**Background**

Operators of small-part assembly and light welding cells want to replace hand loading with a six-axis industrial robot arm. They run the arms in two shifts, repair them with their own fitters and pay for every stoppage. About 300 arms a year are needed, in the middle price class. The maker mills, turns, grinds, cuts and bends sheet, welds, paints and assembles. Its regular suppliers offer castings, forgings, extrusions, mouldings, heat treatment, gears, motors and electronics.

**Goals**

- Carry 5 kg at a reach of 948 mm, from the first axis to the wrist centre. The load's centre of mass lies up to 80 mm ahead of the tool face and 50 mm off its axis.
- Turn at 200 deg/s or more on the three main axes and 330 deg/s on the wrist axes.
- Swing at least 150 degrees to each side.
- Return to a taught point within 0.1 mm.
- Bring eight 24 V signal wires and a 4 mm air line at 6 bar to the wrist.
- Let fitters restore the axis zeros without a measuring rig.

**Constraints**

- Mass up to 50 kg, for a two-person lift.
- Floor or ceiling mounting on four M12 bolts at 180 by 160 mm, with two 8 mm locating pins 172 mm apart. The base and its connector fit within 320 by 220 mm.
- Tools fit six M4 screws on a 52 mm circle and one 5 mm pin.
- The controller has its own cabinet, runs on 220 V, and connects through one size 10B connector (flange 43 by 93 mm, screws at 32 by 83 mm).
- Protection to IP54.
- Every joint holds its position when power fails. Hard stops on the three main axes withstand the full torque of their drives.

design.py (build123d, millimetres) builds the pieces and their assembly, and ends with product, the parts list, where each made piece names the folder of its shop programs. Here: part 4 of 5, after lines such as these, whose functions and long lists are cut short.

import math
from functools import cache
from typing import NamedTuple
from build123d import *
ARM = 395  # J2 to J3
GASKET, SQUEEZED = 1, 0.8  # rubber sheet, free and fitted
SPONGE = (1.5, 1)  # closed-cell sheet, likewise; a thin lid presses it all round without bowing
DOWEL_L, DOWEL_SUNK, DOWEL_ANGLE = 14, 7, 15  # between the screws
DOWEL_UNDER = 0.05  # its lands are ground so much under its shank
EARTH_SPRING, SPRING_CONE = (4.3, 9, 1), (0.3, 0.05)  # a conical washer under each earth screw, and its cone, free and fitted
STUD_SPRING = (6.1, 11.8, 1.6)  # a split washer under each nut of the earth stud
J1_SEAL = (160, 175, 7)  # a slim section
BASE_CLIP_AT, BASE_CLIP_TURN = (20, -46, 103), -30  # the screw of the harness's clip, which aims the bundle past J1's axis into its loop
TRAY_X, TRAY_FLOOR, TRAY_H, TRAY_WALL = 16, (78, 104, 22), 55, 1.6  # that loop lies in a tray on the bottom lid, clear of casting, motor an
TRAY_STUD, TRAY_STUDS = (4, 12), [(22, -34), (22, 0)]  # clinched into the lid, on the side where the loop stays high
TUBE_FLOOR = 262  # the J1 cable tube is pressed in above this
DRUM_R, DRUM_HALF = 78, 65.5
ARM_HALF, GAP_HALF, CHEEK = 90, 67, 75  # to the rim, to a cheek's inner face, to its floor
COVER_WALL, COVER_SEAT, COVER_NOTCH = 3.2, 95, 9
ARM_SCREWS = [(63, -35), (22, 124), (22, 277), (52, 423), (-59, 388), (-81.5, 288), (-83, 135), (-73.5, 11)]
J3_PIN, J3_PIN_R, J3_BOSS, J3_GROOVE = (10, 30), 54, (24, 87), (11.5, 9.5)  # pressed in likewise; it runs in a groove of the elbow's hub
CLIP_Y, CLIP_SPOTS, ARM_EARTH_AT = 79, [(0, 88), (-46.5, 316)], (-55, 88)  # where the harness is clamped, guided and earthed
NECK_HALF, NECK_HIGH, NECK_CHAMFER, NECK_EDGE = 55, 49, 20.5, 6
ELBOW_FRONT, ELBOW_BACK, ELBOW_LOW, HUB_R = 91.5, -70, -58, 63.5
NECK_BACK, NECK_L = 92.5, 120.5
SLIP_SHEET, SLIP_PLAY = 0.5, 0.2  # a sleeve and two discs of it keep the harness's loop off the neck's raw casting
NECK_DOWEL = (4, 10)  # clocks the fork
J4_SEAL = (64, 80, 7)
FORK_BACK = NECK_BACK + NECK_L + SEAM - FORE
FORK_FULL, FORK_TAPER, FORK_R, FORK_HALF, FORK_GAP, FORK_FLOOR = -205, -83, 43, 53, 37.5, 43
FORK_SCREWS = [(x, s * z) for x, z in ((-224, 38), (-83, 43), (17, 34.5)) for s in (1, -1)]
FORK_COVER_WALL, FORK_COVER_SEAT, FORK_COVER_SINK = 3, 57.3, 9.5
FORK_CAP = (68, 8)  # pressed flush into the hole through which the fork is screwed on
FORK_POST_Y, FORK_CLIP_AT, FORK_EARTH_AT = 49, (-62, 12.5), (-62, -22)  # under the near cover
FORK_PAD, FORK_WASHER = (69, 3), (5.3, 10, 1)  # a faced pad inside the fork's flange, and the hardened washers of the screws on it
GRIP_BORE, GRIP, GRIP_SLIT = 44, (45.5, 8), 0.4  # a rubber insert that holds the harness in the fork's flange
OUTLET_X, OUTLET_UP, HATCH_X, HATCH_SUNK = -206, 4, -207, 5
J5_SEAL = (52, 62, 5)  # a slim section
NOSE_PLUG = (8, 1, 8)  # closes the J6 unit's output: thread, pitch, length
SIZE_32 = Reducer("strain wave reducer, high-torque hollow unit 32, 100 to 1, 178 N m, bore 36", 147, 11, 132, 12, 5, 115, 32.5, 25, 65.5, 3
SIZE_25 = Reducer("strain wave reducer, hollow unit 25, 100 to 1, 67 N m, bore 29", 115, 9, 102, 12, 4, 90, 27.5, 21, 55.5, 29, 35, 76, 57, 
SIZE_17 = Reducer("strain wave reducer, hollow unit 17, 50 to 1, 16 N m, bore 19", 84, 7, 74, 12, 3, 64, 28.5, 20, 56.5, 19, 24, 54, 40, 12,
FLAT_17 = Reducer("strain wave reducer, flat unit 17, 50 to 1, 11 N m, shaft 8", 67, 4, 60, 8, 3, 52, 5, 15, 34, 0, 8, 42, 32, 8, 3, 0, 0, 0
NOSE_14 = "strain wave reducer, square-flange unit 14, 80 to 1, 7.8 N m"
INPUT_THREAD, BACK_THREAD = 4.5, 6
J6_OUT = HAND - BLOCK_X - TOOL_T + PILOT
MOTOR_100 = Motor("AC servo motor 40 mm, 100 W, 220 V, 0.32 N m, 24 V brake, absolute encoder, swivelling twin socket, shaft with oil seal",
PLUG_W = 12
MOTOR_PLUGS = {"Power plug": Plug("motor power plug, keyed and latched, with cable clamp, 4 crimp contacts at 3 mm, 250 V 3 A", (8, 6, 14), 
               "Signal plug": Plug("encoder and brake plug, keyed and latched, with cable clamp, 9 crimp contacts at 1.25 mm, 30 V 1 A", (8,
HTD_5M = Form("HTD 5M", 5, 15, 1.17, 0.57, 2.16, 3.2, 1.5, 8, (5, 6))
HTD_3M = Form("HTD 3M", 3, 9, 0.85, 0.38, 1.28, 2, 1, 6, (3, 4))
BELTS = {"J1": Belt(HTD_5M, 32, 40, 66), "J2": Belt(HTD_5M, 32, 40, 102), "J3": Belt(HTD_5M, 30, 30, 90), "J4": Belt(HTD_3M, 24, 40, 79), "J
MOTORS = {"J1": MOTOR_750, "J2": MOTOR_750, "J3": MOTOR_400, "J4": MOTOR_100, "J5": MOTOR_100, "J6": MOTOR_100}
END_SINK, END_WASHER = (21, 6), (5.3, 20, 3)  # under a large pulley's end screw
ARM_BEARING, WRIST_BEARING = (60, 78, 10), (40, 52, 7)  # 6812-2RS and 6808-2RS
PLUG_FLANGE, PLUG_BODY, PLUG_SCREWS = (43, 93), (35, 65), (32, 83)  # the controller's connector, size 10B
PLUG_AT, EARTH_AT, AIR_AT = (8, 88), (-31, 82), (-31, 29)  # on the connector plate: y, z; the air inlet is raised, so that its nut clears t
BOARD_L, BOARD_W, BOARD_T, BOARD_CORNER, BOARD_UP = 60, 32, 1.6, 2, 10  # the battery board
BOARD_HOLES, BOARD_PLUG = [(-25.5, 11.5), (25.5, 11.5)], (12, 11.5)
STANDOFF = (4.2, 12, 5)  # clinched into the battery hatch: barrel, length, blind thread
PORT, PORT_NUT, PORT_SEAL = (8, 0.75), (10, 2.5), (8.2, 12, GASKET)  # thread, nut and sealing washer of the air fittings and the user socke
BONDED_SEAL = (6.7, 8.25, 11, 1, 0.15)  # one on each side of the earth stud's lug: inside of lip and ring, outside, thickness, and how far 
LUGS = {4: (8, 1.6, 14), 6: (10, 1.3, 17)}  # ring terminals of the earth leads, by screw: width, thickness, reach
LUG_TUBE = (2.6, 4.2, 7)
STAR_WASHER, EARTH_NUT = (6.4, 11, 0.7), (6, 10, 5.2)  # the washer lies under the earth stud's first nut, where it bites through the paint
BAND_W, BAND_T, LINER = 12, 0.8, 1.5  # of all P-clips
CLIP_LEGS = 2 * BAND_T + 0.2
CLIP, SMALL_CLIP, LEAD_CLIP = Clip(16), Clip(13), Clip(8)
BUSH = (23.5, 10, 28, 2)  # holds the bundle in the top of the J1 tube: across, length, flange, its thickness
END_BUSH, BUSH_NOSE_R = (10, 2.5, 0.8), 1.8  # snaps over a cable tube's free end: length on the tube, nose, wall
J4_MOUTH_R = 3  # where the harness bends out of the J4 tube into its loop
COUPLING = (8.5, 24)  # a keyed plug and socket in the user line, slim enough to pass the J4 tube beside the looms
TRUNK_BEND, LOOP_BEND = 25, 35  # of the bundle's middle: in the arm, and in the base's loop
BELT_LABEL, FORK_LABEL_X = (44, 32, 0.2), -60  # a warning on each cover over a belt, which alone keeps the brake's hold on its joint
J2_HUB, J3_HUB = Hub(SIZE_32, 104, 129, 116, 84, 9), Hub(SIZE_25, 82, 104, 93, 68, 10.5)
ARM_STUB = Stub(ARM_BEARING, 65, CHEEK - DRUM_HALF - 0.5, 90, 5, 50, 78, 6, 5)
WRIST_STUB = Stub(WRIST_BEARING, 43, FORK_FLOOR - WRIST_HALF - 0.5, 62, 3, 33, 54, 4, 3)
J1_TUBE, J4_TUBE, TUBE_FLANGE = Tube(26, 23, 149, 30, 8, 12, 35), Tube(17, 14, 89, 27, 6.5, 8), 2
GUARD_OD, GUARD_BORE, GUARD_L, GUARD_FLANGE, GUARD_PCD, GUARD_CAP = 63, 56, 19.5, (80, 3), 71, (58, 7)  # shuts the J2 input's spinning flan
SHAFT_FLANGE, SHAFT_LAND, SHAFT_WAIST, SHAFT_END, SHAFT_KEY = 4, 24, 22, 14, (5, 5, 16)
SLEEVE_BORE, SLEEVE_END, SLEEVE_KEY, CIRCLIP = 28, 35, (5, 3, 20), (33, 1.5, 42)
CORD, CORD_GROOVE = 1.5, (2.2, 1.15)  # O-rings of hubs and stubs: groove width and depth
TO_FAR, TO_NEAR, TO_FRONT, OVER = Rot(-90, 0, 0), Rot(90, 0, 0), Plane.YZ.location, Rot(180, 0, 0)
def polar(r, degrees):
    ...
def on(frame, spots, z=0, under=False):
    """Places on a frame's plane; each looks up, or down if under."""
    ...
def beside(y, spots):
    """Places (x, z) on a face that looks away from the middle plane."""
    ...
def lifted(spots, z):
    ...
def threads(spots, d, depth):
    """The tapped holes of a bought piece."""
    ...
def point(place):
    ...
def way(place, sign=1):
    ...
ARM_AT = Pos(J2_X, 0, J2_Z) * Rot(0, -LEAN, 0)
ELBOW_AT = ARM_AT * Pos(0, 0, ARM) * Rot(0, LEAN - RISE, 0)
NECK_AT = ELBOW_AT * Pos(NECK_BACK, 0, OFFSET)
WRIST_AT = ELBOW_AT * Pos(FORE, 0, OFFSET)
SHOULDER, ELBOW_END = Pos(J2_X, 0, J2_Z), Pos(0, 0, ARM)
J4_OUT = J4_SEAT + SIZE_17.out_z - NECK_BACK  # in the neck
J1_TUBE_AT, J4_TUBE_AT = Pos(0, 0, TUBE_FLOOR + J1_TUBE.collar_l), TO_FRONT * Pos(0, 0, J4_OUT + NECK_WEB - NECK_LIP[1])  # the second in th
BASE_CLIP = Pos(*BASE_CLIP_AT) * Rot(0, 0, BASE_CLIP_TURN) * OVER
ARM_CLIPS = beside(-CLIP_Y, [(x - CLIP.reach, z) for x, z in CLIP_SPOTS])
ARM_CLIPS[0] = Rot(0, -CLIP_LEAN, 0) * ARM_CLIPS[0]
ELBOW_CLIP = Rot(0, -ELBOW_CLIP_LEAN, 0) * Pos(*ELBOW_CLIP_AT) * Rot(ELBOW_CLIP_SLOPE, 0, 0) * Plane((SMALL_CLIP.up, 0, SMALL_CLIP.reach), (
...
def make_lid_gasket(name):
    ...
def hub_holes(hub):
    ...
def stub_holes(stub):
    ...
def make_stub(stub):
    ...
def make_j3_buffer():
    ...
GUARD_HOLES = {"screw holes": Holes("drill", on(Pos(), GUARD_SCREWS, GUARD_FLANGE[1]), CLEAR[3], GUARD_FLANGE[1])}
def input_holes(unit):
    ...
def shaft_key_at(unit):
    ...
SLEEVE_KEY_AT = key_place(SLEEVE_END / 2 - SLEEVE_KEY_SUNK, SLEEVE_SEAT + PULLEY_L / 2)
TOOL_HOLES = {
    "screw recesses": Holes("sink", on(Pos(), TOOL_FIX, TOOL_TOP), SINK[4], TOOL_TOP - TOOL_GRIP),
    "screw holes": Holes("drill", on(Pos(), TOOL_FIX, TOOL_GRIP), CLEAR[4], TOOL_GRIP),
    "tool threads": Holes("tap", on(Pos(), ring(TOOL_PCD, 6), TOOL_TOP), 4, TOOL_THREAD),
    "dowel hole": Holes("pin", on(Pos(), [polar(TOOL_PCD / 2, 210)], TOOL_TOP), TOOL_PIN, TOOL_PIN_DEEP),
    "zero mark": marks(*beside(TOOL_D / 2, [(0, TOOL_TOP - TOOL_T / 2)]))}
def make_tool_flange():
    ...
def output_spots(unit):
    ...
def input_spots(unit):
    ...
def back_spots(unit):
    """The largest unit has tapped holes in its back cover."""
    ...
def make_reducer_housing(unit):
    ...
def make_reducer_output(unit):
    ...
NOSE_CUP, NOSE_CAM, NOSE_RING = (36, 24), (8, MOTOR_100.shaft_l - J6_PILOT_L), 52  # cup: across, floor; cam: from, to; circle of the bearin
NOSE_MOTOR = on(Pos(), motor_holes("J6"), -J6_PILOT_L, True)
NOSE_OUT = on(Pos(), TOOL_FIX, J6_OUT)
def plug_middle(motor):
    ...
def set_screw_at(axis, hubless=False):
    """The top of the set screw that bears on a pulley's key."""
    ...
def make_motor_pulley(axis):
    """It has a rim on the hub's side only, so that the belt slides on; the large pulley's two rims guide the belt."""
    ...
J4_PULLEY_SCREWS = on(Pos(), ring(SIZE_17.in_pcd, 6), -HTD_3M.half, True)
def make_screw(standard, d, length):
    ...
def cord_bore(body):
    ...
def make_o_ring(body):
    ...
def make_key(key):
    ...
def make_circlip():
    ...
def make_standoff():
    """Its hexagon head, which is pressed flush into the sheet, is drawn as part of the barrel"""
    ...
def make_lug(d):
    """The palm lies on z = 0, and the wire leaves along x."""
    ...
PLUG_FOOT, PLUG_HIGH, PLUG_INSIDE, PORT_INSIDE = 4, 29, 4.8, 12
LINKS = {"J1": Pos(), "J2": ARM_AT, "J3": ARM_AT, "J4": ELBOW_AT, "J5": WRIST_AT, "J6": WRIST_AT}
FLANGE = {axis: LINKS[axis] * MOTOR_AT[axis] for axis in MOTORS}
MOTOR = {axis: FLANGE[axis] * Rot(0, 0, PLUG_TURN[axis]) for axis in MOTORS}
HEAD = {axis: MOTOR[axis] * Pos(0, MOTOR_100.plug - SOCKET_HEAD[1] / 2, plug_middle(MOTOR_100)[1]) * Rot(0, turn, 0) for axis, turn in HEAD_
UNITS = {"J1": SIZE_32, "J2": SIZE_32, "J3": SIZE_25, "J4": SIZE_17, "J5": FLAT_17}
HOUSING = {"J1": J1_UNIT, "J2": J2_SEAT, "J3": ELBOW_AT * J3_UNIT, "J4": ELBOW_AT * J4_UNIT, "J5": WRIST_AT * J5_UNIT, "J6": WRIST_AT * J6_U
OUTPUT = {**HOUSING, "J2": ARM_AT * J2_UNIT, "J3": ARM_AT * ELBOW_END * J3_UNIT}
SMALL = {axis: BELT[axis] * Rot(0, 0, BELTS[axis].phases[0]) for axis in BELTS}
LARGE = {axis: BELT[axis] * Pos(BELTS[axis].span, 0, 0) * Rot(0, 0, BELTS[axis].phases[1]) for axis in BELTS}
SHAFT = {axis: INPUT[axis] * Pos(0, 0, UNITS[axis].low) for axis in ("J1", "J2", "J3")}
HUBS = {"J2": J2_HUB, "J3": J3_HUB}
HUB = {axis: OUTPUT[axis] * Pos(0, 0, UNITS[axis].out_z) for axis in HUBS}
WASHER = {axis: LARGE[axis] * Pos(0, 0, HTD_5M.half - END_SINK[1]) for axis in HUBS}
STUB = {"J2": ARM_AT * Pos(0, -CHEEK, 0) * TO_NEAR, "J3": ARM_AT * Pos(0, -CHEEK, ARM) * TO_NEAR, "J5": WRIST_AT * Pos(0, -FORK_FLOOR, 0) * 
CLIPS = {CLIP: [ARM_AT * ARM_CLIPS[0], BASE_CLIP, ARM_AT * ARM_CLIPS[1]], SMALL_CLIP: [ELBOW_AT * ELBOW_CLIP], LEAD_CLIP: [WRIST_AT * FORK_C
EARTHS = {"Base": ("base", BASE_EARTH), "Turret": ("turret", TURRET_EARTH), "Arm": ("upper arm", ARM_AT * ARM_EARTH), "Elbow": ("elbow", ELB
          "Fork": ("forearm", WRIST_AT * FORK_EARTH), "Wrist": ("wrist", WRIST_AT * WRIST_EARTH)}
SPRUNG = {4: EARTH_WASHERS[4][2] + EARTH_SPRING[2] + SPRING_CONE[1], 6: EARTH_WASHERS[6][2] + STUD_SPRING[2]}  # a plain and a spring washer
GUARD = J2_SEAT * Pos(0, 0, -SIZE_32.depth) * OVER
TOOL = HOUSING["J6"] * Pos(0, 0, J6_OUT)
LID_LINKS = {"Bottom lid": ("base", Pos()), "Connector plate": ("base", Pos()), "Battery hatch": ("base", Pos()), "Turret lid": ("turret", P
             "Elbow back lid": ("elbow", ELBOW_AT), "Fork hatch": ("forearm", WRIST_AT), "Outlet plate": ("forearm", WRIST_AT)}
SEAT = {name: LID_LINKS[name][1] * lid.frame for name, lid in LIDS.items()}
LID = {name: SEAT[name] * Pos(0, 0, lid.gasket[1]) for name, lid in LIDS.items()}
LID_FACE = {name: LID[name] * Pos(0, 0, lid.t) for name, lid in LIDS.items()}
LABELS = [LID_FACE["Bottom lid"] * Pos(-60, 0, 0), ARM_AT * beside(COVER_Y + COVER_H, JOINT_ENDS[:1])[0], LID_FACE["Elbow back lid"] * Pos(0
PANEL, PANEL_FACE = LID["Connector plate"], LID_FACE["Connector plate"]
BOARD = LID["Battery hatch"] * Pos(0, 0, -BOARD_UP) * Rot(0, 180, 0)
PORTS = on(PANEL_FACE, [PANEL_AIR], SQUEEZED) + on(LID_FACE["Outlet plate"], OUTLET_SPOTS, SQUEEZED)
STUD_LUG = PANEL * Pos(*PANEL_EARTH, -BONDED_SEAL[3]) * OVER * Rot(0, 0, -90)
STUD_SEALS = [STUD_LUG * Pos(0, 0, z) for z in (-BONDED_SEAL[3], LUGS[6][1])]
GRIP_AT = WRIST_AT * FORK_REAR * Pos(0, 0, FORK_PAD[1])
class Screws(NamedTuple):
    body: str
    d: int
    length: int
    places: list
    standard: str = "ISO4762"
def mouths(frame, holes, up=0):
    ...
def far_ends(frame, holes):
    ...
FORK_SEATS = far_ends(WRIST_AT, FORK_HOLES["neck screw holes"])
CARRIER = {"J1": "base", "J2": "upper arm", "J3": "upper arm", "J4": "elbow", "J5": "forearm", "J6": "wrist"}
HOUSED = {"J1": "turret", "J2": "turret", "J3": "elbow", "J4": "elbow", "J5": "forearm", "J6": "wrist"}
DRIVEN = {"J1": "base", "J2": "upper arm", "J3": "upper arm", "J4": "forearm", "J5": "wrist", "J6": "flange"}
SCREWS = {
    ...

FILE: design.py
    "J1 output screw": Screws("base", 5, 20, far_ends(Pos(), BASE_HOLES["output screw holes"])),
    **{f"{axis} output screw": Screws("upper arm", hub.unit.out_screw, 16, mouths(HUB[axis], hub_holes(hub)["output screw holes"])) for axis, hub in HUBS.items()},
    "J4 output screw": Screws("forearm", 3, 14, far_ends(NECK_AT, NECK_HOLE_SETS["output screw holes"])),
    "J5 output screw": Screws("wrist", 3, 8, far_ends(WRIST_AT, WRIST_HOLES["output screw holes"])),
    "J6 output screw": Screws("flange", 4, 8, mouths(TOOL, TOOL_HOLES["screw holes"])),
    **{f"{axis} hub screw": Screws("upper arm", hub.unit.out_screw, 12, mouths(HUB[axis], hub_holes(hub)["cheek screw holes"])) for axis, hub in HUBS.items()},
    **{f"{axis} input screw": Screws(f"{axis} input", UNITS[axis].in_screw, 8, mouths(SHAFT[axis], input_holes(UNITS[axis])["screw holes"])) for axis in SHAFT},
    "J4 input screw": Screws("J4 input", 3, 14, [LARGE["J4"] * spot for spot in J4_PULLEY_SCREWS]),
    **{f"{axis} end screw": Screws(f"{axis} input", 5, 12, lifted([WASHER[axis]], END_WASHER[2])) for axis in HUBS},
    "J5 end screw": Screws("J5 input", *HTD_3M.screw, [LARGE["J5"] * set_screw_at("J5", True)], "ISO4026"),
    "J6 end screw": Screws("J6 rotor", 3, 8, lifted([HOUSING["J6"]], NOSE_CAM[1] + 2)),
    **{f"{axis} stub screw": Screws("upper arm", 5, 12, mouths(STUB[axis], stub_holes(ARM_STUB)["screw holes"])) for axis in HUBS},
    "J5 stub screw": Screws("forearm", 3, 8, mouths(STUB["J5"], stub_holes(WRIST_STUB)["screw holes"])),
    **{f"{axis} motor screw": Screws(CARRIER[axis], motor.screw, motor.flange + (PLATES[axis].t if axis in PLATES else 6), on(FLANGE[axis], motor_holes(axis), -motor.flange, True)) for axis, motor in MOTORS.items()},
    **{f"{axis} plate screw": Screws(CARRIER[axis], plate.screw, 4 * plate.screw - 4, lifted([LINKS[axis] * spot for spot in plate_seats(axis)], plate.t)) for axis, plate in PLATES.items()},
    **{f"{axis} set screw": Screws(f"{axis} rotor", *belt.form.screw, [SMALL[axis] * set_screw_at(axis)], "ISO4026") for axis, belt in BELTS.items()},
    "Fork screw": Screws("forearm", 5, 25, lifted(FORK_SEATS, FORK_WASHER[2])),
    "Stop screw": Screws("turret", 10, 16, TURRET_HOLES["stop thread"].spots),
    "Guard screw": Screws("turret", 3, 8, mouths(GUARD, GUARD_HOLES["screw holes"])),
    "Clip screw": Screws("upper arm", 5, 10, lifted([ARM_AT * spot for spot in ARM_CLIPS], CLIP_LEGS)),
    "Base clip screw": Screws("base", 5, 10, lifted([BASE_CLIP], CLIP_LEGS)),
    "Elbow clip screw": Screws("elbow", 5, 10, lifted([ELBOW_AT * ELBOW_CLIP], CLIP_LEGS)),
    "Fork clip screw": Screws("forearm", 5, 10, lifted([WRIST_AT * FORK_CLIP], CLIP_LEGS)),
    "Far arm cover screw": Screws("upper arm", 4, 12, [ARM_AT * spot for spot in beside(COVER_SEAT, ARM_SCREWS)]),
    "Near arm cover screw": Screws("upper arm", 4, 12, [ARM_AT * spot for spot in beside(-COVER_SEAT, ARM_SCREWS)]),
    "Far fork cover screw": Screws("forearm", 4, 10, [WRIST_AT * spot for spot in beside(FORK_COVER_SEAT, FORK_SCREWS)], "ISO7380"),
    "Near fork cover screw": Screws("forearm", 4, 10, [WRIST_AT * spot for spot in beside(-FORK_COVER_SEAT, FORK_SCREWS)], "ISO7380"),
    **{f"{name} screw": Screws(LID_LINKS[name][0], lid.screw, math.ceil(lid.t) + 6, on(LID_FACE[name], lid.screws), "ISO7380") for name, lid in LIDS.items()},
    "Connector screw": Screws("base", 4, 14, on(PANEL_FACE, PANEL_PLUG, SQUEEZED + PLUG_FOOT)),
    "Earth stud": Screws("base", 6, 30, lifted(STUD_SEALS[1:], BONDED_SEAL[3])),

    **{f"{link} earth screw": Screws(body, 4, 10, lifted([place], LUGS[4][1] + SPRUNG[4])) for link, (body, place) in EARTHS.items()},
    "Board screw": Screws("base", 3, 6, on(BOARD, BOARD_HOLES, BOARD_T))}


def clipped(clip, make):
    return [place * Pos(clip.reach, 0, 0) * Rot(0, 0, 180) * make(clip) for place in CLIPS[clip]]


def screws(name):
    group = SCREWS[name]
    return [place * make_screw(group.standard, group.d, group.length) for place in group.places]


# ================================================================ harness
# Each line is a loom of loose, fine-stranded ETFE cores in a greased braided sleeve, so that the cores slide on each other in the joints.
# The lines that cross J1 are of torsion-rated robot wire and polyurethane air tube, for 360 degrees a metre each way, and are clamped untwisted at J1's zero.
# From the base's clip to the bush at the top of the J1 tube nothing is tied: the bundle turns in its greased nylon wrap, in the tray and in the tube.
# The same lines are free from the arm's lower clip to the elbow's for J3, from there round a loop in the neck to the grip for J4, and from the grip to the wrist for J5.
# Each stretch is clamped untwisted at the middle of its joint's range. The arm's upper clip and the fork's clip are wider than their lines, which turn in them in grease.
WIRES = {"J1": 6.5, "J2": 6.5, "J3": 6, "J4": 5, "J5": 5, "J6": 5, "user": 4.5, "air": 4, "earth": 2.2, "tail": 3.5}
# Where each lies in the bundle, as radius and angle: through J1 and J2, through J3, and through J4
TRUNK = {"J2": (4.7, 337), "J3": (4.9, 257), "J4": (5.4, 193), "J5": (5.4, 101), "J6": (5.4, 46), "user": (0.8, 143), "air": (5.9, 147), "earth": (6.8, 299)}
LIMB = {"J4": (3.9, 245), "J5": (3.9, 98), "J6": (3.9, 17), "user": (4.1, 171), "air": (4.4, 311), "earth": (0.3, 84)}
BRANCH = {"J5": (3.1, 233), "J6": (3.1, 126), "user": (3.4, 327), "air": (3.6, 42), "earth": (4.5, 180)}
GRIP_SPREAD = 2
LANE_Y, LOOP_Y, LANE_BEND, LEAD_BEND = -46.5, -80, 21, 15.5
BASE_LOOP_LEAD, BASE_LOOP = 79, [(39, 45, 52), (-12, 42, 15), (-15, -42, 17), (3, -45, 81), (0, 0, 112)]  # the length for J1's twist: from the clip to the first corner, and the other corners
DRUM_LOOP_Y, DRUM_LOOP = -28, [(-54, 4), (-26, 50), (50, 50), (50, 0), (0, 0)]  # the slack for J2: corners, from its axis
NECK_LOOP = [(44, 13, 3), (74, 32, 21), (97, 35, 60), (99, 35, 115), (79, 35, 163), (52, 35, 203), (32, 35, 249), (33, 35, 306), (57, 32, 349), (87, 14, 361)]  # the length for J4's twist: x, radius and angle
NECK_LOOP_STEPS = 20
FORK_BOW = [((-200, 24, -2), (1, 0, 0)), ((-172, -14, 18), (0, -1, 0.6)), ((-148, -51, 28), (1, 0, 0))]  # the length for J5's twist: spots and headings behind the J5 motor
LIMB_BOW = 30  # the bundle comes to J3 so far under the level, between two of the stub's screws
ARM_LANES = {"J4": -60, "J5": -53, "J6": -42, "user": -30, "air": -18}  # x of each line, half way up under the near cover
COUPLING_AT = WRIST_AT * Pos(-222, -20, -18) * TO_FRONT  # over the fork's hatch
AHEAD, BACK, UP, DOWN = (1, 0, 0), (-1, 0, 0), (0, 0, 1), (0, 0, -1)


def at(body, frame, spot, heading):
    return [body, point(frame * Pos(*spot)), way(frame * Plane((0, 0, 0), z_dir=heading).location)]


def laid(corners, place):
    """One line's way in a bundle that runs through corners (body, spot) in even bends."""
    ways = [(b - a).normalized() for (_, a), (_, b) in zip(corners, corners[1:])]
    side = (ways[0].cross(ways[1]).normalized() * place[0]).rotate(Axis((0, 0, 0), ways[0]), place[1])
    spots = [(corners[0][0], corners[0][1] + side, ways[0])]
    for (body, corner), a, b in zip(corners[1:], ways, ways[1:]):
        angle = a.get_angle(b)
        run = (LOOP_BEND if body == "base" else TRUNK_BEND) * math.tan(math.radians(angle / 2))
        if (corner - a * run + side - spots[-1][1]).length < TRUNK_BEND / 2 and len(spots) > 1:
            spots.pop()
        spots.append((body, corner - a * run + side, a))
        side = side.rotate(Axis((0, 0, 0), a.cross(b)), angle)
        spots.append((body, corner + b * run + side, b))
    spots.append((corners[-1][0], corners[-1][1] + side, ways[-1]))
    return [at(body, Pos(), spot, heading) for body, spot, heading in spots]


def in_clip(place, clip, along):
    """The bundle's middle at an edge of a clip, on the side of the clip's own -y (-1) or +y (1)."""
    return (place * Pos(clip.reach, along * 0.6 * BAND_W, clip.up)).position


def trunk(name):
    """From the clip in the base round the loop in the tray, through J1, round the loop in the drum and through J2 to the upper arm's lower clip."""
    low = [("base", Vector(spot)) for spot in (in_clip(BASE_CLIP, CLIP, 1), (BASE_CLIP * Pos(CLIP.reach, -BASE_LOOP_LEAD, CLIP.up)).position, *BASE_LOOP)]
    loop = [("turret", (SHOULDER * Pos(x, DRUM_LOOP_Y, z)).position) for x, z in DRUM_LOOP]
    return laid([*low, ("turret", Vector(0, 0, TUBE_FLOOR + 28)), *loop,
                 ("upper arm", (ARM_AT * Pos(0, -CLIP_Y - CLIP.up, 0)).position), ("upper arm", in_clip(CLIPS[CLIP][0], CLIP, 1))], TRUNK[name])


def limb(name):
    """From the upper arm's upper clip in a bow through J3 to the clip in the elbow."""
    x, y, (r, angle) = CLIP_SPOTS[1][0], -CLIP_Y - CLIP.up, LIMB[name]
    bow = [(ARM_AT * Pos(*spot)).position for spot in ((x, y, ARM + x * math.tan(math.radians(LIMB_BOW))), (0, y, ARM), (0, 0, ARM))]
    u, v = polar(r, -angle)
    held = [at("elbow", CLIPS[SMALL_CLIP][0], (SMALL_CLIP.reach + v, along * 0.6 * BAND_W, SMALL_CLIP.up + u), (0, -1, 0)) for along in (1, -1)]
    return laid([("upper arm", spot) for spot in (in_clip(CLIPS[CLIP][2], CLIP, -1), *bow)], LIMB[name])[:-1] + held


def neck_loop(name):
    """One line's way from the J4 tube's collar round the liner to the fork's spigot."""
    middle = Edge.make_spline([Vector(x, *polar(r, angle)) for x, r, angle in ((J4_OUT - J4_MOUTH_R, 0, 0), *NECK_LOOP, (NECK_L, 0, 0))], [Vector(AHEAD)] * 2, scale=False)
    side, before, spots = Vector(0, *polar(*BRANCH[name])), Vector(AHEAD), []
    for k in range(NECK_LOOP_STEPS):
        heading = middle % (k / NECK_LOOP_STEPS)
        side, before = side - (before + heading) * side.dot(heading) / (1 + before.dot(heading)), heading
        spots.append(at("forearm", NECK_AT, middle @ (k / NECK_LOOP_STEPS) + side, heading))
    return spots


def branch(name):
    """Through the J4 tube and the loop in the neck, where it twists, and the grip."""
    y, z = polar(*BRANCH[name])
    return [at("elbow", NECK_AT * J4_TUBE_AT, (y, z, -J4_TUBE.length - END_BUSH[0]), UP), *neck_loop(name),
            *[at("forearm", GRIP_AT, (GRIP_SPREAD * y, GRIP_SPREAD * z, x), UP) for x in (-SPIGOT_L, GRIP[1])]]


def harness():
    plug_x, low = PANEL_FACE.position.X - SQUEEZED + PLUG_INSIDE, PLUG_AT[1] - PLUG_BODY[1] / 2 + 5

    def base(spot, heading):
        return at("base", Pos(), spot, heading)

    def arm(spot, heading):
        return at("upper arm", ARM_AT, spot, heading)

    def elbow(spot, heading):
        return at("elbow", ELBOW_AT, spot, heading)

    def fork(spot, heading, body="forearm"):
        return at(body, WRIST_AT, spot, heading)

    def lane(z, side=1):
        """From the connector round the J1 motor."""
        route = [(plug_x, 0, 0), (plug_x + LANE_BEND, -LANE_BEND, 1), (plug_x + LANE_BEND, LANE_Y + LANE_BEND, 1), (plug_x + 2 * LANE_BEND, LANE_Y, 0), (-80, LANE_Y, 0), (-24, LOOP_Y, 0)]
        return [base((x, side * y, z), (0, -side, 0) if across else AHEAD) for x, y, across in route]

    def plug(axis, face):
        """A line's end on the side or the back of a large motor's sockets."""
        y, z = plug_middle(MOTORS[axis])
        spot, heading = {"side": ((-PLUG_W / 2, y, z), AHEAD), "back": ((0, y, z - PLUG_W / 2), UP)}[face]
        return at(CARRIER[axis], MOTOR[axis], spot, heading)

    def dive(axis):
        """Out of the bundle under the near cover, into the web."""
        route = trunk(axis)
        x, y, _ = (ARM_AT.inverse() * Pos(*route[-1][1])).position
        return [*route, arm((x, y, MOTOR_AT[axis].position.Z - 32), UP), plug(axis, "back")]

    def climb(name):
        """From the base's clip to the elbow's."""
        return [*trunk(name), arm((ARM_LANES[name], -88, 250), UP), *limb(name)]

    def wrist_bow(off):
        """Through the fork's clip, in a bow over J5's axis and along that into the stub."""
        (x, z), y, inside = FORK_CLIP_AT, -FORK_POST_Y - LEAD_CLIP.up, -MOTOR_100.frame / 2 - 4
        outside, z = inside - 2 * LEAD_BEND, z + WIRES["earth"] / 2 + off
        return [*[fork((x + along * 0.6 * BAND_W, y, z), AHEAD) for along in (-1, 1)], fork((-LEAD_BEND, outside, 2 * LEAD_BEND + off), AHEAD), fork((off, outside, LEAD_BEND), DOWN),
                fork((off, inside - LEAD_BEND, 0), (0, 1, 0), "wrist")]

    def port(k):
        return at("forearm", PORTS[k], (0, 0, -PORT_INSIDE), UP)

    def lug(link, heading):
        """Two leads share each lug: one comes (BACK) and one goes on (AHEAD)."""
        (body, place), d = (EARTHS[link], 4) if link in EARTHS else (("base", STUD_LUG), 6)
        return at(body, place, (LUGS[d][2], 0, LUG_TUBE[1] / 2), heading)

    lanes = {name: lane(low + 7 * k) for k, name in enumerate(("J4", "J3", "user", "J2", "J5", "J6"), 1)}
    looms = {"J4": [elbow((-30, -2, 38), (-1, 0.3, 0)), elbow((-54, 14, 12), DOWN)],
             "J5": [*branch("J5"), fork((-178, -10, 0), AHEAD)],
             "J6": [*branch("J6"), *[fork(*spot) for spot in FORK_BOW], fork((-104, -52, 27), (1, 0, -0.2)), *wrist_bow(0)]}
    coupled = [at("forearm", COUPLING_AT, (0, 0, z), UP) for z in (0, COUPLING[1])]
    beside_lead, top = -(WIRES["J6"] + WIRES["earth"]) / 2, low + 55
    earth = trunk("earth")
    risen = [body for body, *_ in earth].index("turret") + 1  # over the bush, the earth lead leaves the bundle for the turret's lug
    lines = [
        ("J1", [*lane(low, -1)[:4], base((-60, -LANE_Y, 42), (1, 0, -1)), plug("J1", "side")]),
        *[(axis, lanes[axis] + dive(axis)) for axis in ("J2", "J3")],
        *[(axis, lanes[axis] + climb(axis) + route) for axis, route in looms.items()],
        *[("tail", [route[-1], at(CARRIER[axis], HEAD[axis], (end.aside, 0, PLUG_W / 2 + end.body[2]), DOWN)]) for axis, route in looms.items() for end in MOTOR_PLUGS.values()],
        ("user", [*lanes["user"], *climb("user"), *branch("user"), coupled[0]]),
        ("user", [coupled[1], fork((-182, -20, -2), UP), fork((-198, -12, 16), (-1, 0.8, 0.3)), port(2)]),
        ("air", [at("base", PORTS[0], (0, 0, -PORT_INSIDE), DOWN), base((-100, LANE_Y, 36), (1, 0, 0.4)), base((-76, LANE_Y, 48), (1, 0, 0.5)), base((-22, LOOP_Y, 70), (1, 0, 0.4)),
                 *climb("air"), *branch("air"), port(1)]),
        *[("earth", route) for route in (
            [base((plug_x, -5, top), AHEAD), base((plug_x + 10, -17, top + 2), (0, -1, 0)), lug("Stud", BACK)],
            [lug("Stud", AHEAD), *lane(top)[3:], base((20, -76, top + 3), AHEAD), lug("Base", BACK)],
            [lug("Base", AHEAD), base((14, -64, 106), DOWN), *earth[:risen], at("turret", Pos(), (-12, -15, TUBE_FLOOR + 42), (-1, -0.5, 0)), lug("Turret", BACK)],
            [lug("Turret", AHEAD), *earth[risen + 2:], arm((-38, -82, 118), BACK), lug("Arm", BACK)],
            [lug("Arm", AHEAD), arm((-48, -80, 250), UP), *limb("earth"), elbow((-16, -4, 38), (-0.6, 0, 1)), lug("Elbow", BACK)],
            [lug("Elbow", AHEAD), *branch("earth"), fork((-200, -40, -22), (1, -0.3, -0.2)), fork((-125, -50, -28), AHEAD), lug("Fork", BACK)],
            [lug("Fork", AHEAD), fork((-148, -54, -24), BACK), fork((-148, -54, 23), AHEAD), fork((-104, -53, 23), (1, 0, -0.2)), *wrist_bow(beside_lead), *[fork((x, -24, 13), BACK, "wrist") for x in (-20, -36)], lug("Wrist", BACK)])]]
    battery = {colour: [at("base", BOARD, (BOARD_PLUG[0] + s, BOARD_PLUG[1], BOARD_T), UP), base((-4, 64 - s, 80), BACK), base((-36, 68 - s, 68), DOWN), base((-36, 70 - s, 34), DOWN),
                        base((-56, 64 - s, 34), UP), base((-56, 58 - s, 58), UP), base((-76, 48, 80 + s), BACK), base((-104, 48, 80 + s), BACK), base((plug_x, 18, 80 + s), BACK)] for colour, s in (("red", -1.25), ("black", 1.25))}  # with a loop behind the tray, so that the hatch can be laid down
    return [*[{"d": WIRES[name], "finish": {"air": "blue plastic", "user": "grey plastic", "earth": "green plastic"}.get(name, "black plastic"), "through": route} for name, route in lines],
            *[{"d": 1.5, "finish": f"{colour} plastic", "through": route} for colour, route in battery.items()]]


# ================================================================ names, and the order of assembly
MOTOR_NAMES = {"J1": ("750 W", 1), "J2": ("750 W", 2), "J3": ("400 W", 1), "J4": ("100 W", 1), "J5": ("100 W", 2), "J6": ("100 W", 3)}
UNIT_NAMES = {"J1": ("Size 32", 1), "J2": ("Size 32", 2), "J3": ("Size 25", 1), "J4": ("Size 17", 1), "J5": ("Flat unit", 1), "J6": ("Nose unit", 1)}
PULLEY_NAMES = {"J1": "Motor pulley 32-1", "J2": "Motor pulley 32-2", "J3": "Motor pulley 30-1", "J4": "Motor pulley 24-1", "J5": "Motor pulley 24-2"}
DOWEL_NAMES = {"J1": "Large dowel-1", "J2": "Large dowel-2", "J3": "Small dowel-1"}
MOTOR_PARTS, UNIT_PARTS = ("stator", "rotor", "brake", "encoder"), ("housing", "output", "wave generator")
BEARING_PARTS = ("outer ring", "inner ring", "balls")
ON_STUD = ["Star washer-1", "Stud washer-1", "Stud spring washer-1", "Earth nut-1", "Stud washer-2", "Stud washer-3", "Stud spring washer-2", "Earth nut-2"]


def of(axis, part):
    name, copy = (MOTOR_NAMES if part in MOTOR_PARTS else UNIT_NAMES)[axis]
    return f"{name} {part}-{copy}"


def copies(name, count=None):
    return [f"{name}-{k + 1}" for k in range(count or len(SCREWS[name].places))]


def put(names, place=None, travel=0, sign=1):
    """A step: the copies come along the z of a place, or against it."""
    step = {"put": [names] if isinstance(names, str) else names}
    return {**step, "from": way(place, sign), "travel": travel} if place else step


def drive_in(name, depth=3):
    return put(copies(name), SCREWS[name].places[0], SCREWS[name].length + depth)


def group(name, steps, place, travel, sign=1):
    return [{"group": name, "steps": steps}, put(f"@{name}", place, travel, sign)]


def unit(axis):
    return [of(axis, part) for part in UNIT_PARTS]


def motor_parts(axis):
    return [of(axis, part) for part in MOTOR_PARTS] + [f"100 W socket head-{MOTOR_NAMES[axis][1]}"] * (axis in HEAD)


def plugs(axis):
    return [f"{name}-{MOTOR_NAMES[axis][1]}" for name in MOTOR_PLUGS]


def earth_parts(link):
    return [f"{name}-{list(EARTHS).index(link) + 1}" for name in ("Earth lug", "Earth washer", "Earth spring washer")]


def bond(link, travel=25):
    return [*[put(name, EARTHS[link][1], travel) for name in earth_parts(link)], drive_in(f"{link} earth screw")]


def motor_pack(axis):
    """The motor, its plate and its pulley go in as one, and are drawn back to tighten the belt.

    The slack belt goes round the large pulley first, and then slides over the rimless end of the motor's."""
    steps = [put(motor_parts(axis)), put(f"{axis} motor plate-1", FLANGE[axis], 40), drive_in(f"{axis} motor screw"), put(PULLEY_NAMES[axis], FLANGE[axis], 35), drive_in(f"{axis} set screw")]
    belt, hung = [{"put": [f"{axis} belt-1"], "in_place": "wound"}], PLATES[axis].hung
    motor = group(f"{axis} motor", steps, FLANGE[axis], 180, -1 if hung else 1)
    return [*(belt + motor if hung else motor + belt), drive_in(f"{axis} plate screw")]


def close(name, steps=(), travel=40):
    lid = group(name, [put(f"{name}-1"), *steps], SEAT[name], travel) if steps else [put(f"{name}-1", SEAT[name], 20)]
    return [put(f"{name} gasket-1", SEAT[name], 20), *lid, drive_in(f"{name} screw")]


def clip_parts(name, k):
    return [f"{name} band-{k}", f"{name} liner-{k}"]


def fill(axis, k):
    """The reducer and the second bearing of the shoulder or the elbow."""
    guarded = group("J2 unit", [put(unit(axis)), put("J2 input guard-1", GUARD, 25), drive_in("Guard screw")], HOUSING[axis], 90)
    return [*(guarded if axis == "J2" else [put(unit(axis), HOUSING[axis], 70)]), drive_in(f"{axis} flange screw"), put([f"Arm bearing {part}-{k}" for part in BEARING_PARTS], STUB[axis], 20)]


def hang(axis, k):
    """Hub and stub join a cheek each to the link between them; the stub comes last, without side load."""
    return [put(DOWEL_NAMES[axis], HUB[axis], 40), *group(f"{axis} hub", [put(f"{axis} hub-1"), {"put": [f"{axis} hub O-ring-1"], "in_place": "opened"}], HUB[axis], 40), drive_in(f"{axis} output screw"), drive_in(f"{axis} hub screw"),
            put(f"{axis} input shaft-1", SHAFT[axis], 200, -1), drive_in(f"{axis} input screw"), *[put("Guard cap-1", GUARD, 90)] * (axis == "J2"),
            *group(f"{axis} stub", [put(f"Arm stub-{k}"), {"put": [f"Stub O-ring-{k}"], "in_place": "opened"}], STUB[axis], 40), drive_in(f"{axis} stub screw"),
            put(f"Shaft key-{k}", SHAFT[axis] * shaft_key_at(UNITS[axis]), 5), put(f"{axis} pulley-1", LARGE[axis], 30), put(f"End washer-{k}", LARGE[axis], 10), drive_in(f"{axis} end screw")]


def order():
    up, ahead, far, hatch = Pos(), WRIST_AT * TO_FRONT, TO_FAR, LID["Battery hatch"]
    j1_unit = [put(unit("J1")), put(DOWEL_NAMES["J1"], up, 10, -1), put("J1 input sleeve-1", up, 125), drive_in("J1 input screw")]
    turret = [put("Turret-1"), put("J1 wear ring-1", up, 15, -1), put("J1 cable tube-1", up, 80, -1), *group("J1 unit", j1_unit, up, 145, -1), drive_in("J1 flange screw"), put("J1 end bush-1", up, 15, -1), drive_in("Stop screw")]
    panel = [put("Connector seal-1", PANEL, 5), put("Connector-1", PANEL, 10), drive_in("Connector screw"), put(copies("Connector nut", 4), PANEL, 10, -1),
             *[put(names, PANEL, 10, -1) for names in (["Bonded seal ring-1", "Bonded seal lip-1"], "Stud lug-1", ["Bonded seal ring-2", "Bonded seal lip-2"])], drive_in("Earth stud"),
             *[put(name, PANEL, 25) for name in ON_STUD], put("Port seal-1", PANEL, 5), put("Air inlet-1", PANEL, 15), put("Port nut-1", PANEL, 15, -1)]
    battery = [put(copies("Standoff", 2), hatch, 15), put("Battery board-1", hatch, 10, -1), drive_in("Board screw")]
    j4_unit = [put(unit("J4")), put("J4 pulley-1", ahead, 10, -1), drive_in("J4 input screw")]
    elbow = [put("Elbow-1"), put(copies("J3 buffer", 2), far, 15, -1), *fill("J3", 2), *group("J4 unit", j4_unit, ahead, 60), drive_in("J4 flange screw")]
    neck = [put("Neck-1"), put("J4 cable tube-1", ahead, 30, -1), put("J4 seal-1", ahead, 15, -1), put("Fork dowel-1", ahead, 10),
            {"put": copies("Neck liner disc", 2), "in_place": "threaded"}, {"put": ["Neck liner-1"], "in_place": "opened"}]
    wrist = [put("Wrist body-1"), put("J5 seal-1", far, 10), put([f"Wrist bearing {part}-1" for part in BEARING_PARTS], far, 12, -1)]
    j5_unit = [put(unit("J5")), put("J5 pulley-1", far, 15), drive_in("J5 end screw")]
    nose = [put(unit("J6")), put(motor_parts("J6"), ahead, 30, -1), drive_in("J6 motor screw"), drive_in("J6 end screw"), put("Nose plug-1", ahead, 12),
            put(plugs("J6"), HEAD["J6"], 10)]  # on their loom, which hangs out of the wrist's front and is drawn back through the stub as the motor goes in
    outlet = [put(["Port seal-2", "Port seal-3"], LID["Outlet plate"], 5), put(["Air outlet-1", "User socket-1"], LID["Outlet plate"], 15), put(["Port nut-2", "Port nut-3"], LID["Outlet plate"], 15, -1)]
    grip = {"put": ["Cable grip-1"], "path": [way(ahead, HATCH_X - FORK_BACK - GRIP[1] / 2), way(WRIST_AT, -2 * NECK_HIGH)]}  # through the hatch
    bush = {"put": ["Cable bush-1"], "path": [way(up, 2 * BUSH[1]), way(TURRET_EARTH, DRUM_R)]}  # through the turret's lid
    end_bush = {"put": ["J4 end bush-1"], "path": [way(ahead, -NECK_HALF), way(SEAT["Elbow lid"], HUB_R)]}  # through the elbow's lid
    plugged = [{"put": plugs("J4"), "path": [way(HEAD["J4"], 10), way(ahead, -40)]},  # through the elbow's back lid
               {"put": plugs("J5"), "path": [way(HEAD["J5"], 10), way(ahead, -10), way(far, -50)]}]  # from under the near fork cover
    base_clip = {"put": clip_parts("Clip", 2), "path": [way(up, -CLIP.up), way(far, CLIP.bundle), way(up, -BASE_CLIP_AT[2])]}  # through the bottom
    tray = [put(copies("Tray stud", 2), up, 15, -1), put("Loop tray-1", up, 15), put(copies("Tray washer", 2), up, TRAY_H), put(copies("Tray nut", 2), up, TRAY_H)]
    relief = [bush, end_bush, grip, *bond("Base"), base_clip, drive_in("Base clip screw"),
              put(clip_parts("Clip", 1), far, 20, -1), put(clip_parts("Clip", 3), far, 20, -1), drive_in("Clip screw"),
              put(clip_parts("Small clip", 1), CLIPS[SMALL_CLIP][0], 80), drive_in("Elbow clip screw"), put(clip_parts("Lead clip", 1), far, 20, -1), drive_in("Fork clip screw"),
              *[step for link in EARTHS if link not in ("Base", "Wrist") for step in bond(link)], *plugged, put("Coupling-1", WRIST_AT, 50, -1)]
    covers = [step for k, (side, sign) in enumerate((("Far", 1), ("Near", -1)), 1) for step in (
        put(f"Arm gasket-{k}", far, 30, sign), put(f"{side} arm cover-1", far, 30, sign), drive_in(f"{side} arm cover screw"),
        put(f"Fork gasket-{k}", far, 20, sign), put(f"Fork cover-{k}", far, 20, sign), drive_in(f"{side} fork cover screw"))]
    return [put("Base-1"), put("J1 seal-1", up, 15), *group("turret", turret, up, 100), drive_in("J1 output screw"),
            {"put": ["Circlip-1"], "in_place": "opened"}, put("Sleeve key-1", SHAFT["J1"] * SLEEVE_KEY_AT, 5), put("J1 pulley-1", up, 180, -1), {"put": ["Circlip-2"], "in_place": "opened"}, *motor_pack("J1"),
            *fill("J2", 1), put("Upper arm-1", ARM_AT, 200), *hang("J2", 1), put("Stop pin-1", far, 50, -1), put("Stop buffer-1", far, 25),
            *group("elbow", elbow, ARM_AT, 160), *hang("J3", 2), put("J3 stop pin-1", far, 40, -1), *motor_pack("J2"), *motor_pack("J3"), *motor_pack("J4"),
            *group("neck", neck, ahead, 90), drive_in("J4 output screw"), put("Fork-1", ahead, 20), put(copies("Fork washer", len(FORK_SEATS)), ahead, -FORK_BACK + FORK_R), drive_in("Fork screw", -FORK_BACK + FORK_R), put("Fork end cap-1", ahead, 140),
            *group("wrist", wrist, ahead, 110), *group("J5 unit", j5_unit, far, 35), drive_in("J5 flange screw"), drive_in("J5 output screw"), put("Wrist stub-1", far, 30, -1), drive_in("J5 stub screw"),
            *bond("Wrist", 110), *group("nose", nose, ahead, 110), drive_in("J6 flange screw"), put("Tool flange-1", ahead, 10), drive_in("J6 output screw"), *motor_pack("J5"),
            *relief, *close("Connector plate", panel), *close("Battery hatch", battery), *close("Outlet plate", outlet), *close("Bottom lid", tray, TRAY_H + 10),
            *[step for name in ("Turret lid", "Elbow lid", "Elbow back lid", "Fork hatch") for step in close(name)], *covers,
            *[put(f"Belt label-{k}", place, 10) for k, place in enumerate(LABELS, 1)], put("Fork label-1", far, 10)]


def bodies():
    found = {
        "base": ["Base-1", "J1 seal-1", "Connector-1", "Connector seal-1", *copies("Connector nut", 4), "Stud lug-1", *copies("Bonded seal ring", 2), *copies("Bonded seal lip", 2), *ON_STUD,
                 "Air inlet-1", "Port seal-1", "Port nut-1", *copies("Standoff", 2), "Battery board-1", *clip_parts("Clip", 2),
                 "Belt label-1", "Loop tray-1", *[copy for name in ("Tray stud", "Tray washer", "Tray nut") for copy in copies(name, 2)]],
        "turret": ["Turret-1", "J1 wear ring-1", "J1 cable tube-1", "Cable bush-1", "J1 end bush-1", "J2 input guard-1", "Guard cap-1", "Arm bearing outer ring-1", "Arm bearing balls-1"],
        "upper arm": ["Upper arm-1", "Belt label-2", "Far arm cover-1", "Near arm cover-1", "Stop pin-1", "Stop buffer-1", "J3 stop pin-1", *[f"{axis} {name}-1" for axis in HUBS for name in ("hub", "hub O-ring")],
                      *[copy for name in ("Arm gasket", "Arm stub", "Stub O-ring", "Arm bearing inner ring") for copy in copies(name, 2)], *clip_parts("Clip", 1), *clip_parts("Clip", 3)],
        "elbow": ["Elbow-1", "Belt label-3", *copies("J3 buffer", 2), "Arm bearing outer ring-2", "Arm bearing balls-2", *clip_parts("Small clip", 1)],
        "forearm": ["Neck-1", "Fork label-1", "Neck liner-1", *copies("Neck liner disc", 2), "J4 cable tube-1", "J4 end bush-1", "J4 seal-1", "Fork-1", "Fork dowel-1", "Fork end cap-1", *copies("Fork cover", 2), *copies("Fork gasket", 2), "Wrist stub-1", "Wrist bearing inner ring-1",
                    "Cable grip-1", *clip_parts("Lead clip", 1), *copies("Fork washer", len(FORK_SEATS)), "Coupling-1", "Air outlet-1", "User socket-1", "Port seal-2", "Port seal-3", "Port nut-2", "Port nut-3"],
        "wrist": ["Wrist body-1", "J5 seal-1", "Wrist bearing outer ring-1", "Wrist bearing balls-1"],
        "flange": ["Tool flange-1", "Nose plug-1"],
        "J1 input": ["J1 input sleeve-1", "Sleeve key-1", *copies("Circlip", 2)],
        **{f"{axis} input": [f"{axis} input shaft-1", f"Shaft key-{k}", f"End washer-{k}"] for k, axis in enumerate(HUBS, 1)},
        "J4 input": [], "J5 input": [], **{f"{axis} rotor": [of(axis, "rotor")] for axis in MOTORS}}
    for axis in MOTORS:
        found[CARRIER[axis]] += [name for name in motor_parts(axis) if name != of(axis, "rotor")] + plugs(axis) * (axis in HEAD)
        found[HOUSED[axis]].append(of(axis, "housing"))
        found[DRIVEN[axis]].append(of(axis, "output"))
        found[f"{axis} input" if axis in BELTS else f"{axis} rotor"].append(of(axis, "wave generator"))
    for axis in BELTS:
        found[CARRIER[axis]] += [f"{axis} motor plate-1", f"{axis} belt-1"]
        found[f"{axis} rotor"].append(PULLEY_NAMES[axis])
        found[f"{axis} input"].append(f"{axis} pulley-1")
    for axis, dowel in DOWEL_NAMES.items():
        found[DRIVEN[axis]].append(dowel)
    for link, (body, _) in EARTHS.items():
        found[body] += earth_parts(link)
    for name, (body, _) in LID_LINKS.items():
        found[body] += [f"{name}-1", f"{name} gasket-1"]
    for name, set_of in SCREWS.items():
        found[set_of.body] += copies(name)
    return found


PAINT = "#c9c9c9 paint"
CASTINGS = ("Base", "Turret", "Upper arm", "Far arm cover", "Near arm cover", "Elbow", "Neck", "Fork", "Fork cover", "Wrist body")

def pieces():
    def made(name, material, finish, **more):
        return {name: {"folder": name.lower().replace(" ", "_"), "material": material, "finish": finish, **more}}

    def bought(name, title, material, finish, grams, **more):
        return {name: {"bought": title, "material": material, "finish": finish, "grams": grams, **more}}

    def port(name, title, finish):
        thread = {"male": True, "d": PORT[0], "pitch": PORT[1], "from": [0, 0, 0], "to": [0, 0, -PORT_INSIDE]}
        return bought(name, title, "brass", finish, 9 if name == "Air inlet" else 5, threads=[thread])

    found = [*[made(name, "aluminium A356", PAINT) for name in CASTINGS],
             *[made(name, "aluminium 5052-H32", "#3a3a3a paint" if name == "Fork hatch" else PAINT) for name in LIDS],
             *[made(f"{name} gasket", "foam" if name in LIDS and LIDS[name].gasket is SPONGE else "rubber NBR", "black rubber") for name in ("Arm", "Fork", *LIDS)],
             *[made(f"{axis} motor plate", "mild steel S235", "zinc steel") for axis in PLATES],
             *[made(f"{axis} hub", "aluminium 6061-T6", "aluminium") for axis in HUBS],
             *[made(name, "steel C45", "blackened steel") for name in ("J1 input sleeve", "J2 input shaft", "J3 input shaft", "Tool flange", "Stop pin")],
             *[made(name, "aluminium 7075-T6", "aluminium") for name in ("Arm stub", "Wrist stub")],
             *[made(f"{axis} cable tube", "aluminium 6061-T6", "aluminium") for axis in ("J1", "J4")],
             *[made(f"{axis} end bush", "acetal (POM)", "white plastic") for axis in ("J1", "J4")],
             *[made(name, "TPU", "#d8d8d0 plastic") for name in ("Stop buffer", "J3 buffer")],
             made("J1 wear ring", "stainless steel 420", "ground steel"), made("J2 input guard", "aluminium 6061-T6", "aluminium"), made("Battery board", "FR4", "green plastic"),
             made("Loop tray", "HDPE", "white plastic"), *[made(name, "PP", "white plastic", flexible=True) for name in ("Neck liner", "Neck liner disc")]]
    for axis in ("J1", "J3", "J4"):
        motor = MOTORS[axis]
        for part, material, finish, grams in zip(MOTOR_PARTS, ("steel", "steel", "steel", "plastic"), ("black paint", "steel", "dark grey paint", "black plastic"), motor.grams):
            more = {"threads": threads([Pos(0, 0, motor.shaft_l)], 3, 8)} if part == "rotor" else {}
            found.append(bought(f"{MOTOR_NAMES[axis][0]} {part}", motor.title, material, finish, grams, **more))
    found += [bought("100 W socket head", MOTOR_100.title, "plastic", "black plastic", 2), *[bought(name, plug.title, "plastic", "black plastic", 1.2) for name, plug in MOTOR_PLUGS.items()]]
    for axis in ("J1", "J3", "J4", "J5"):
        size = UNITS[axis]
        tapped = [threads(back_spots(size), 3, BACK_THREAD), threads(output_spots(size), size.out_screw, 1.5 * size.out_screw), threads(input_spots(size), size.in_screw, INPUT_THREAD) if size.bore else []]
        found += [bought(f"{UNIT_NAMES[axis][0]} {part}", size.title, "steel", "steel", grams, threads=holes) for part, grams, holes in zip(UNIT_PARTS, size.grams, tapped)]
    plugged = [{"male": male, "d": NOSE_PLUG[0], "pitch": NOSE_PLUG[1], "from": [0, 0, top], "to": [0, 0, low]} for male, top, low in ((True, 0, -NOSE_PLUG[2]), (False, J6_OUT, NOSE_CUP[1] + 3))]
    tapped = [threads(NOSE_MOTOR, 4, 8), threads(NOSE_OUT, 4, 6) + plugged[1:], []]
    found += [bought(f"Nose unit {part}", NOSE_14, "steel", "blackened steel", grams, threads=holes) for part, grams, holes in zip(UNIT_PARTS, (330, 110, 45), tapped)]
    for axis, belt in BELTS.items():
        form, motor, length = belt.form, MOTORS[axis], belt.teeth * belt.form.pitch
        found.append(bought(f"{axis} belt", f"timing belt round-tooth {form.pitch} mm, {form.width} wide, endless, {length} long, {belt.teeth} teeth", "rubber", "black rubber", round(length * form.width * form.pitch / 1480), flexible=True))
        bore = {"J1": SLEEVE_END, "J4": SIZE_17.bore, "J5": FLAT_17.shaft}.get(axis, SHAFT_END)
        for name, teeth, bore, grams, spots in ((PULLEY_NAMES[axis][:-2], belt.small, motor.shaft, 100 if form is HTD_5M else 15, [set_screw_at(axis)]),
                                                (f"{axis} pulley", belt.large, bore, 140 if form is HTD_5M else 22, [set_screw_at(axis, True)] * (axis == "J5"))):
            drive = {"J1 pulley": f"a low keyway {SLEEVE_KEY[0]} wide", "J4 pulley": "six holes"}.get(name, "a keyway")
            title = f"toothed pulley {teeth}-{form.name}-{form.width}, {'one flange' if name.startswith('Motor') else 'two flanges'}, finish-bored {bore} with {drive}"
            found.append(bought(name, title, "aluminium", "aluminium", grams, threads=threads(spots, *form.screw)))
    for name, size, load, grams in (("Arm", ARM_BEARING, 11.4, (49, 43, 12)), ("Wrist", WRIST_BEARING, 3.4, (15, 13, 3.5))):
        found += [bought(f"{name} bearing {part}", "thin section bearing {} x {} x {}, radial, {} kN, sealed on both sides, clearance C3".format(*size, load), "bearing steel", "ground steel", g) for part, g in zip(BEARING_PARTS, grams)]
    found += [bought(f"{axis} seal", "rotary shaft seal {} x {} x {}, type A, nbr".format(*size), "rubber", "black rubber", size[0] // 5) for axis, size in (("J1", J1_SEAL), ("J4", J4_SEAL), ("J5", J5_SEAL))]
    found += [{name: {"bought": f"ORING {cord_bore(body)}x{CORD}"}} for name, body in (("J2 hub O-ring", J2_HUB.body), ("J3 hub O-ring", J3_HUB.body), ("Stub O-ring", ARM_STUB.body))]
    for name, clip, grams in (("Clip", CLIP, (6.9, 1.7)), ("Small clip", SMALL_CLIP, (6, 1.4)), ("Lead clip", LEAD_CLIP, (4.2, 0.8))):
        title = f"P-clip {clip.bundle} mm, band {BAND_W} wide, rubber-lined steel, M5"
        found += [bought(f"{name} band", title, "zinc steel", "zinc steel", grams[0], flexible=True), bought(f"{name} liner", title, "rubber", "black rubber", grams[1], flexible=True)]
    for name, d, grams in (("Large dowel", SIZE_32.out_screw, 1.8), ("Small dowel", SIZE_25.out_screw, 1.1)):
        found.append(bought(name, f"hardened diamond locating pin {d - DOWEL_UNDER:g} x {DOWEL_L}, press-fit shank {d} m6 x {DOWEL_SUNK}, steel", "hardened steel, 60 HRC", "ground steel", grams))
    found.append(bought("Fork dowel", "hardened dowel pin {} m6 x {}, steel, ISO 8734".format(*NECK_DOWEL), "hardened steel, 60 HRC", "ground steel", 1))
    bonded = "bonded seal M6, 6.7 x 11 x 1, nitrile, 400 bar"
    found += [*[bought(name, "sealing end cap {} x {}, nbr on steel".format(*size), "rubber", "dark grey rubber", grams) for name, size, grams in (("Fork end cap", FORK_CAP, 25), ("Guard cap", GUARD_CAP, 18))],
              bought("J3 stop pin", "unhardened dowel pin {} m6 x {}, steel, ISO 2338".format(*J3_PIN), "steel", "ground steel", 18.5),
              bought("Nose plug", "taper screw plug DIN906 M8x1, steel, hexagon socket 4", "steel", "blackened steel", 2.5, threads=plugged[:1]),
              bought("Shaft key", "parallel key DIN6885 A {} x {} x {}, steel C45".format(*SHAFT_KEY), "steel", "steel", 3),
              bought("Sleeve key", "low parallel key DIN6885-3 A {} x {} x {}, steel C45".format(*SLEEVE_KEY), "steel", "steel", 2),
              bought("Circlip", "shaft circlip DIN 471 35 x 1.5, groove 33 x 1.6", "spring steel", "blackened steel", 4, flexible=True),
              bought("End washer", "thick shaft end washer for M5, {} x {} x {}, zinc steel".format(*END_WASHER), "steel", "zinc steel", 7),
              bought("Cable grip", "slit multi-hole cable sealing insert {} x {}, five holes of 2 to 5, nbr".format(*GRIP), "rubber", "black rubber", 17),
              bought("Cable bush", f"slit cable bush, bore {CLIP.bundle}, for a hole of {J1_TUBE.bore}, nbr", "rubber", "black rubber", 3.5),
              bought("Coupling", "in-line signal plug and socket {} x {}, round, keyed and latched, 8 crimp contacts, 30 V 1.5 A".format(*COUPLING), "plastic", "grey plastic", 2.5),
              bought("Fork washer", "hardened plain washer M5, {} x {} x {}, 300 HV, ISO 7089".format(*FORK_WASHER), "steel", "zinc steel", 0.4),
              bought("Earth spring washer", "conical spring washer DIN6796 M4, {} x {} x {}".format(*EARTH_SPRING), "spring steel", "zinc steel", 0.4, flexible=True),
              bought("Stud spring washer", "spring lock washer M6, DIN 127 B, {} x {} x {}".format(*STUD_SPRING), "spring steel", "zinc steel", 0.9),
              bought("Star washer", "serrated lock washer DIN6798 A M6, {} x {} x {}, zinc steel".format(*STAR_WASHER), "zinc steel", "zinc steel", 0.4),
              bought("Standoff", f"blind self-clinching spacer for sheet, thread M3, {STANDOFF[1]} long, barrel {STANDOFF[0]}, zinc steel", "zinc steel", "zinc steel", 1.1, threads=threads([Pos(0, 0, STANDOFF[1])], 3, STANDOFF[2])),
              bought("Bonded seal ring", bonded, "zinc steel", "zinc steel", 0.3), bought("Bonded seal lip", bonded, "rubber", "black rubber", 0.02),
              *[bought(f"{name} lug", f"bare ring terminal 2.5 mm2, M{d}", "copper, tinned", "tin", 1.2) for name, d in (("Earth", 4), ("Stud", 6))],
              bought("Port seal", "flat sealing washer {} x {} x {}, nbr".format(*PORT_SEAL), "rubber", "black rubber", 0.1),
              bought("Connector", "heavy-duty bulkhead connector size 10B, keyed, three module places: 20 power pins 400 V 16 A, 36 signal pins, and earth", "aluminium", "grey paint", 180),
              bought("Connector seal", "flange gasket for a size 10B connector housing, nbr", "rubber", "black rubber", 2),
              bought("Belt label", "self-adhesive warning label {} x {}, printed polyester film {} thick: support arm before loosening belt or motor, keep out from under it".format(*BELT_LABEL), "plastic", "#e0c020 plastic", 0.4),
              bought("Fork label", "self-adhesive warning label {} x {}, printed vinyl film {} thick, for a curved cover: support arm before loosening belt or motor, keep out from under it".format(*BELT_LABEL), "plastic", "#e0c020 plastic", 0.4, flexible=True),
              port("Air inlet", "bulkhead push-in pneumatic fitting M8, 4 mm tube, 10 bar", "#e0c020 plastic"),
              port("Air outlet", "short bulkhead push-in pneumatic fitting M8, 4 mm tube, 10 bar", "steel"),
              port("User socket", "circular connector M8, 8 pins, flush panel socket, 30 V, 1.5 A", "steel"),
              bought("Port nut", "panel nut M8 x 0.75, 10 across flats", "brass", "steel", 1, threads=[{"male": False, "d": PORT[0], "pitch": PORT[1], "from": [0, 0, 0], "to": [0, 0, PORT_NUT[1]]}]),
              {"Connector nut": {"bought": "ISO4032 M4"}, "Earth nut": {"bought": "ISO4032 M6"}, "Earth washer": {"bought": "ISO7089 M4"}, "Stud washer": {"bought": "ISO7089 M6"}},
              {"Tray stud": {"bought": "STUD M{}x{}".format(*TRAY_STUD)}, "Tray washer": {"bought": "ISO7089 M4"}, "Tray nut": {"bought": "ISO10511 M4"}},
              {name: {"bought": f"{s.standard} M{s.d}x{s.length}", "finish": "blackened steel" if name == "J6 output screw" else "zinc steel"} for name, s in SCREWS.items()}]
    return {name: piece for entry in found for name, piece in entry.items()}


CHAIN = ["base", "turret", "upper arm", "elbow", "forearm", "wrist", "flange"]
AXES = {"J1": Pos(), "J2": SHOULDER * TO_NEAR, "J3": ELBOW_AT * TO_NEAR, "J4": NECK_AT * TO_FRONT, "J5": WRIST_AT * TO_NEAR, "J6": TOOL}
RATIOS = {"J1": 101, "J2": -101, "J3": 101, "J4": -50, "J5": -50, "J6": -80}  # one more where the motor rides with the output
TORQUES = {"J1": (178, 333), "J2": (178, 333), "J3": (67, 157), "J4": (16, 34), "J5": (11, 23), "J6": (7.8, 23)}  # N m: the reducer's rating, which its motor exceeds, and the driver's limit


def hinge(name, axis, place, **more):
    return {"name": name, "type": "hinge", "on": CARRIER[axis], "moves": name, "at": point(place), "axis": way(AXES[axis]), **more}


if __name__ == "__main__":
    fork_cover, arm_gasket, fork_gasket, arm_stub = make_fork_cover(), make_arm_gasket(), make_fork_gasket(), make_stub(ARM_STUB)
    pulley_32, pulley_24, shaft_key_5, circlip = make_motor_pulley("J1"), make_motor_pulley("J4"), make_key(SHAFT_KEY), make_circlip()
    stub_ring, standoff, earth_lug, j3_buffer = make_o_ring(ARM_STUB.body), make_standoff(), make_lug(4), make_j3_buffer()
    liner_disc = make_neck_liner_disc()
    LARGE_AXES, SMALL_AXES = ("J1", "J2"), ("J4", "J5", "J6")
    assembly = Compound(children=[
        Pos() * make_base(),  # Base-1
        Pos() * make_turret(),  # Turret-1
        ARM_AT * make_upper_arm(),  # Upper arm-1
        ARM_AT * make_far_arm_cover(),  # Far arm cover-1
        ARM_AT * make_near_arm_cover(),  # Near arm cover-1
        *[ARM_AT * Pos(0, y, 0) * TO_NEAR * arm_gasket for y in (ARM_HALF + GASKET, -ARM_HALF)],  # Arm gasket
        ELBOW_AT * make_elbow(),  # Elbow-1
        NECK_AT * make_neck(),  # Neck-1
        NECK_AT * TO_FRONT * Pos(0, 0, NECK_ROOM[0] + SLIP_SHEET) * make_neck_liner(),  # Neck liner-1
        *[NECK_AT * TO_FRONT * Pos(0, 0, x) * liner_disc for x in (NECK_ROOM[0], NECK_ROOM[1] - SLIP_SHEET)],  # Neck liner disc
        WRIST_AT * make_fork(),  # Fork-1
        *[WRIST_AT * side * fork_cover for side in (Pos(), OVER)],  # Fork cover
        *[WRIST_AT * Pos(0, y, 0) * TO_NEAR * fork_gasket for y in (FORK_HALF + GASKET, -FORK_HALF)],  # Fork gasket
        WRIST_AT * make_wrist_body(),  # Wrist body-1
        TOOL * make_tool_flange(),  # Tool flange-1
        LID["Bottom lid"] * make_lid("Bottom lid"),  # Bottom lid-1
        SEAT["Bottom lid"] * make_lid_gasket("Bottom lid"),  # Bottom lid gasket-1
        LID["Connector plate"] * make_lid("Connector plate"),  # Connector plate-1
        SEAT["Connector plate"] * make_lid_gasket("Connector plate"),  # Connector plate gasket-1
        LID["Battery hatch"] * make_lid("Battery hatch"),  # Battery hatch-1
        SEAT["Battery hatch"] * make_lid_gasket("Battery hatch"),  # Battery hatch gasket-1
        LID["Turret lid"] * make_lid("Turret lid"),  # Turret lid-1
        SEAT["Turret lid"] * make_lid_gasket("Turret lid"),  # Turret lid gasket-1
        LID["Elbow lid"] * make_lid("Elbow lid"),  # Elbow lid-1
        SEAT["Elbow lid"] * make_lid_gasket("Elbow lid"),  # Elbow lid gasket-1
        LID["Elbow back lid"] * make_lid("Elbow back lid"),  # Elbow back lid-1
        SEAT["Elbow back lid"] * make_lid_gasket("Elbow back lid"),  # Elbow back lid gasket-1
        LID["Fork hatch"] * make_lid("Fork hatch"),  # Fork hatch-1
        SEAT["Fork hatch"] * make_lid_gasket("Fork hatch"),  # Fork hatch gasket-1
        LID["Outlet plate"] * make_lid("Outlet plate"),  # Outlet plate-1
        SEAT["Outlet plate"] * make_lid_gasket("Outlet plate"),  # Outlet plate gasket-1
        *[HOUSING[axis] * make_reducer_housing(SIZE_32) for axis in LARGE_AXES],  # Size 32 housing
        HOUSING["J3"] * make_reducer_housing(SIZE_25),  # Size 25 housing-1
        HOUSING["J4"] * make_reducer_housing(SIZE_17),  # Size 17 housing-1
        HOUSING["J5"] * make_reducer_housing(FLAT_17),  # Flat unit housing-1
        *[OUTPUT[axis] * make_reducer_output(SIZE_32) for axis in LARGE_AXES],  # Size 32 output
        OUTPUT["J3"] * make_reducer_output(SIZE_25),  # Size 25 output-1
        OUTPUT["J4"] * make_reducer_output(SIZE_17),  # Size 17 output-1
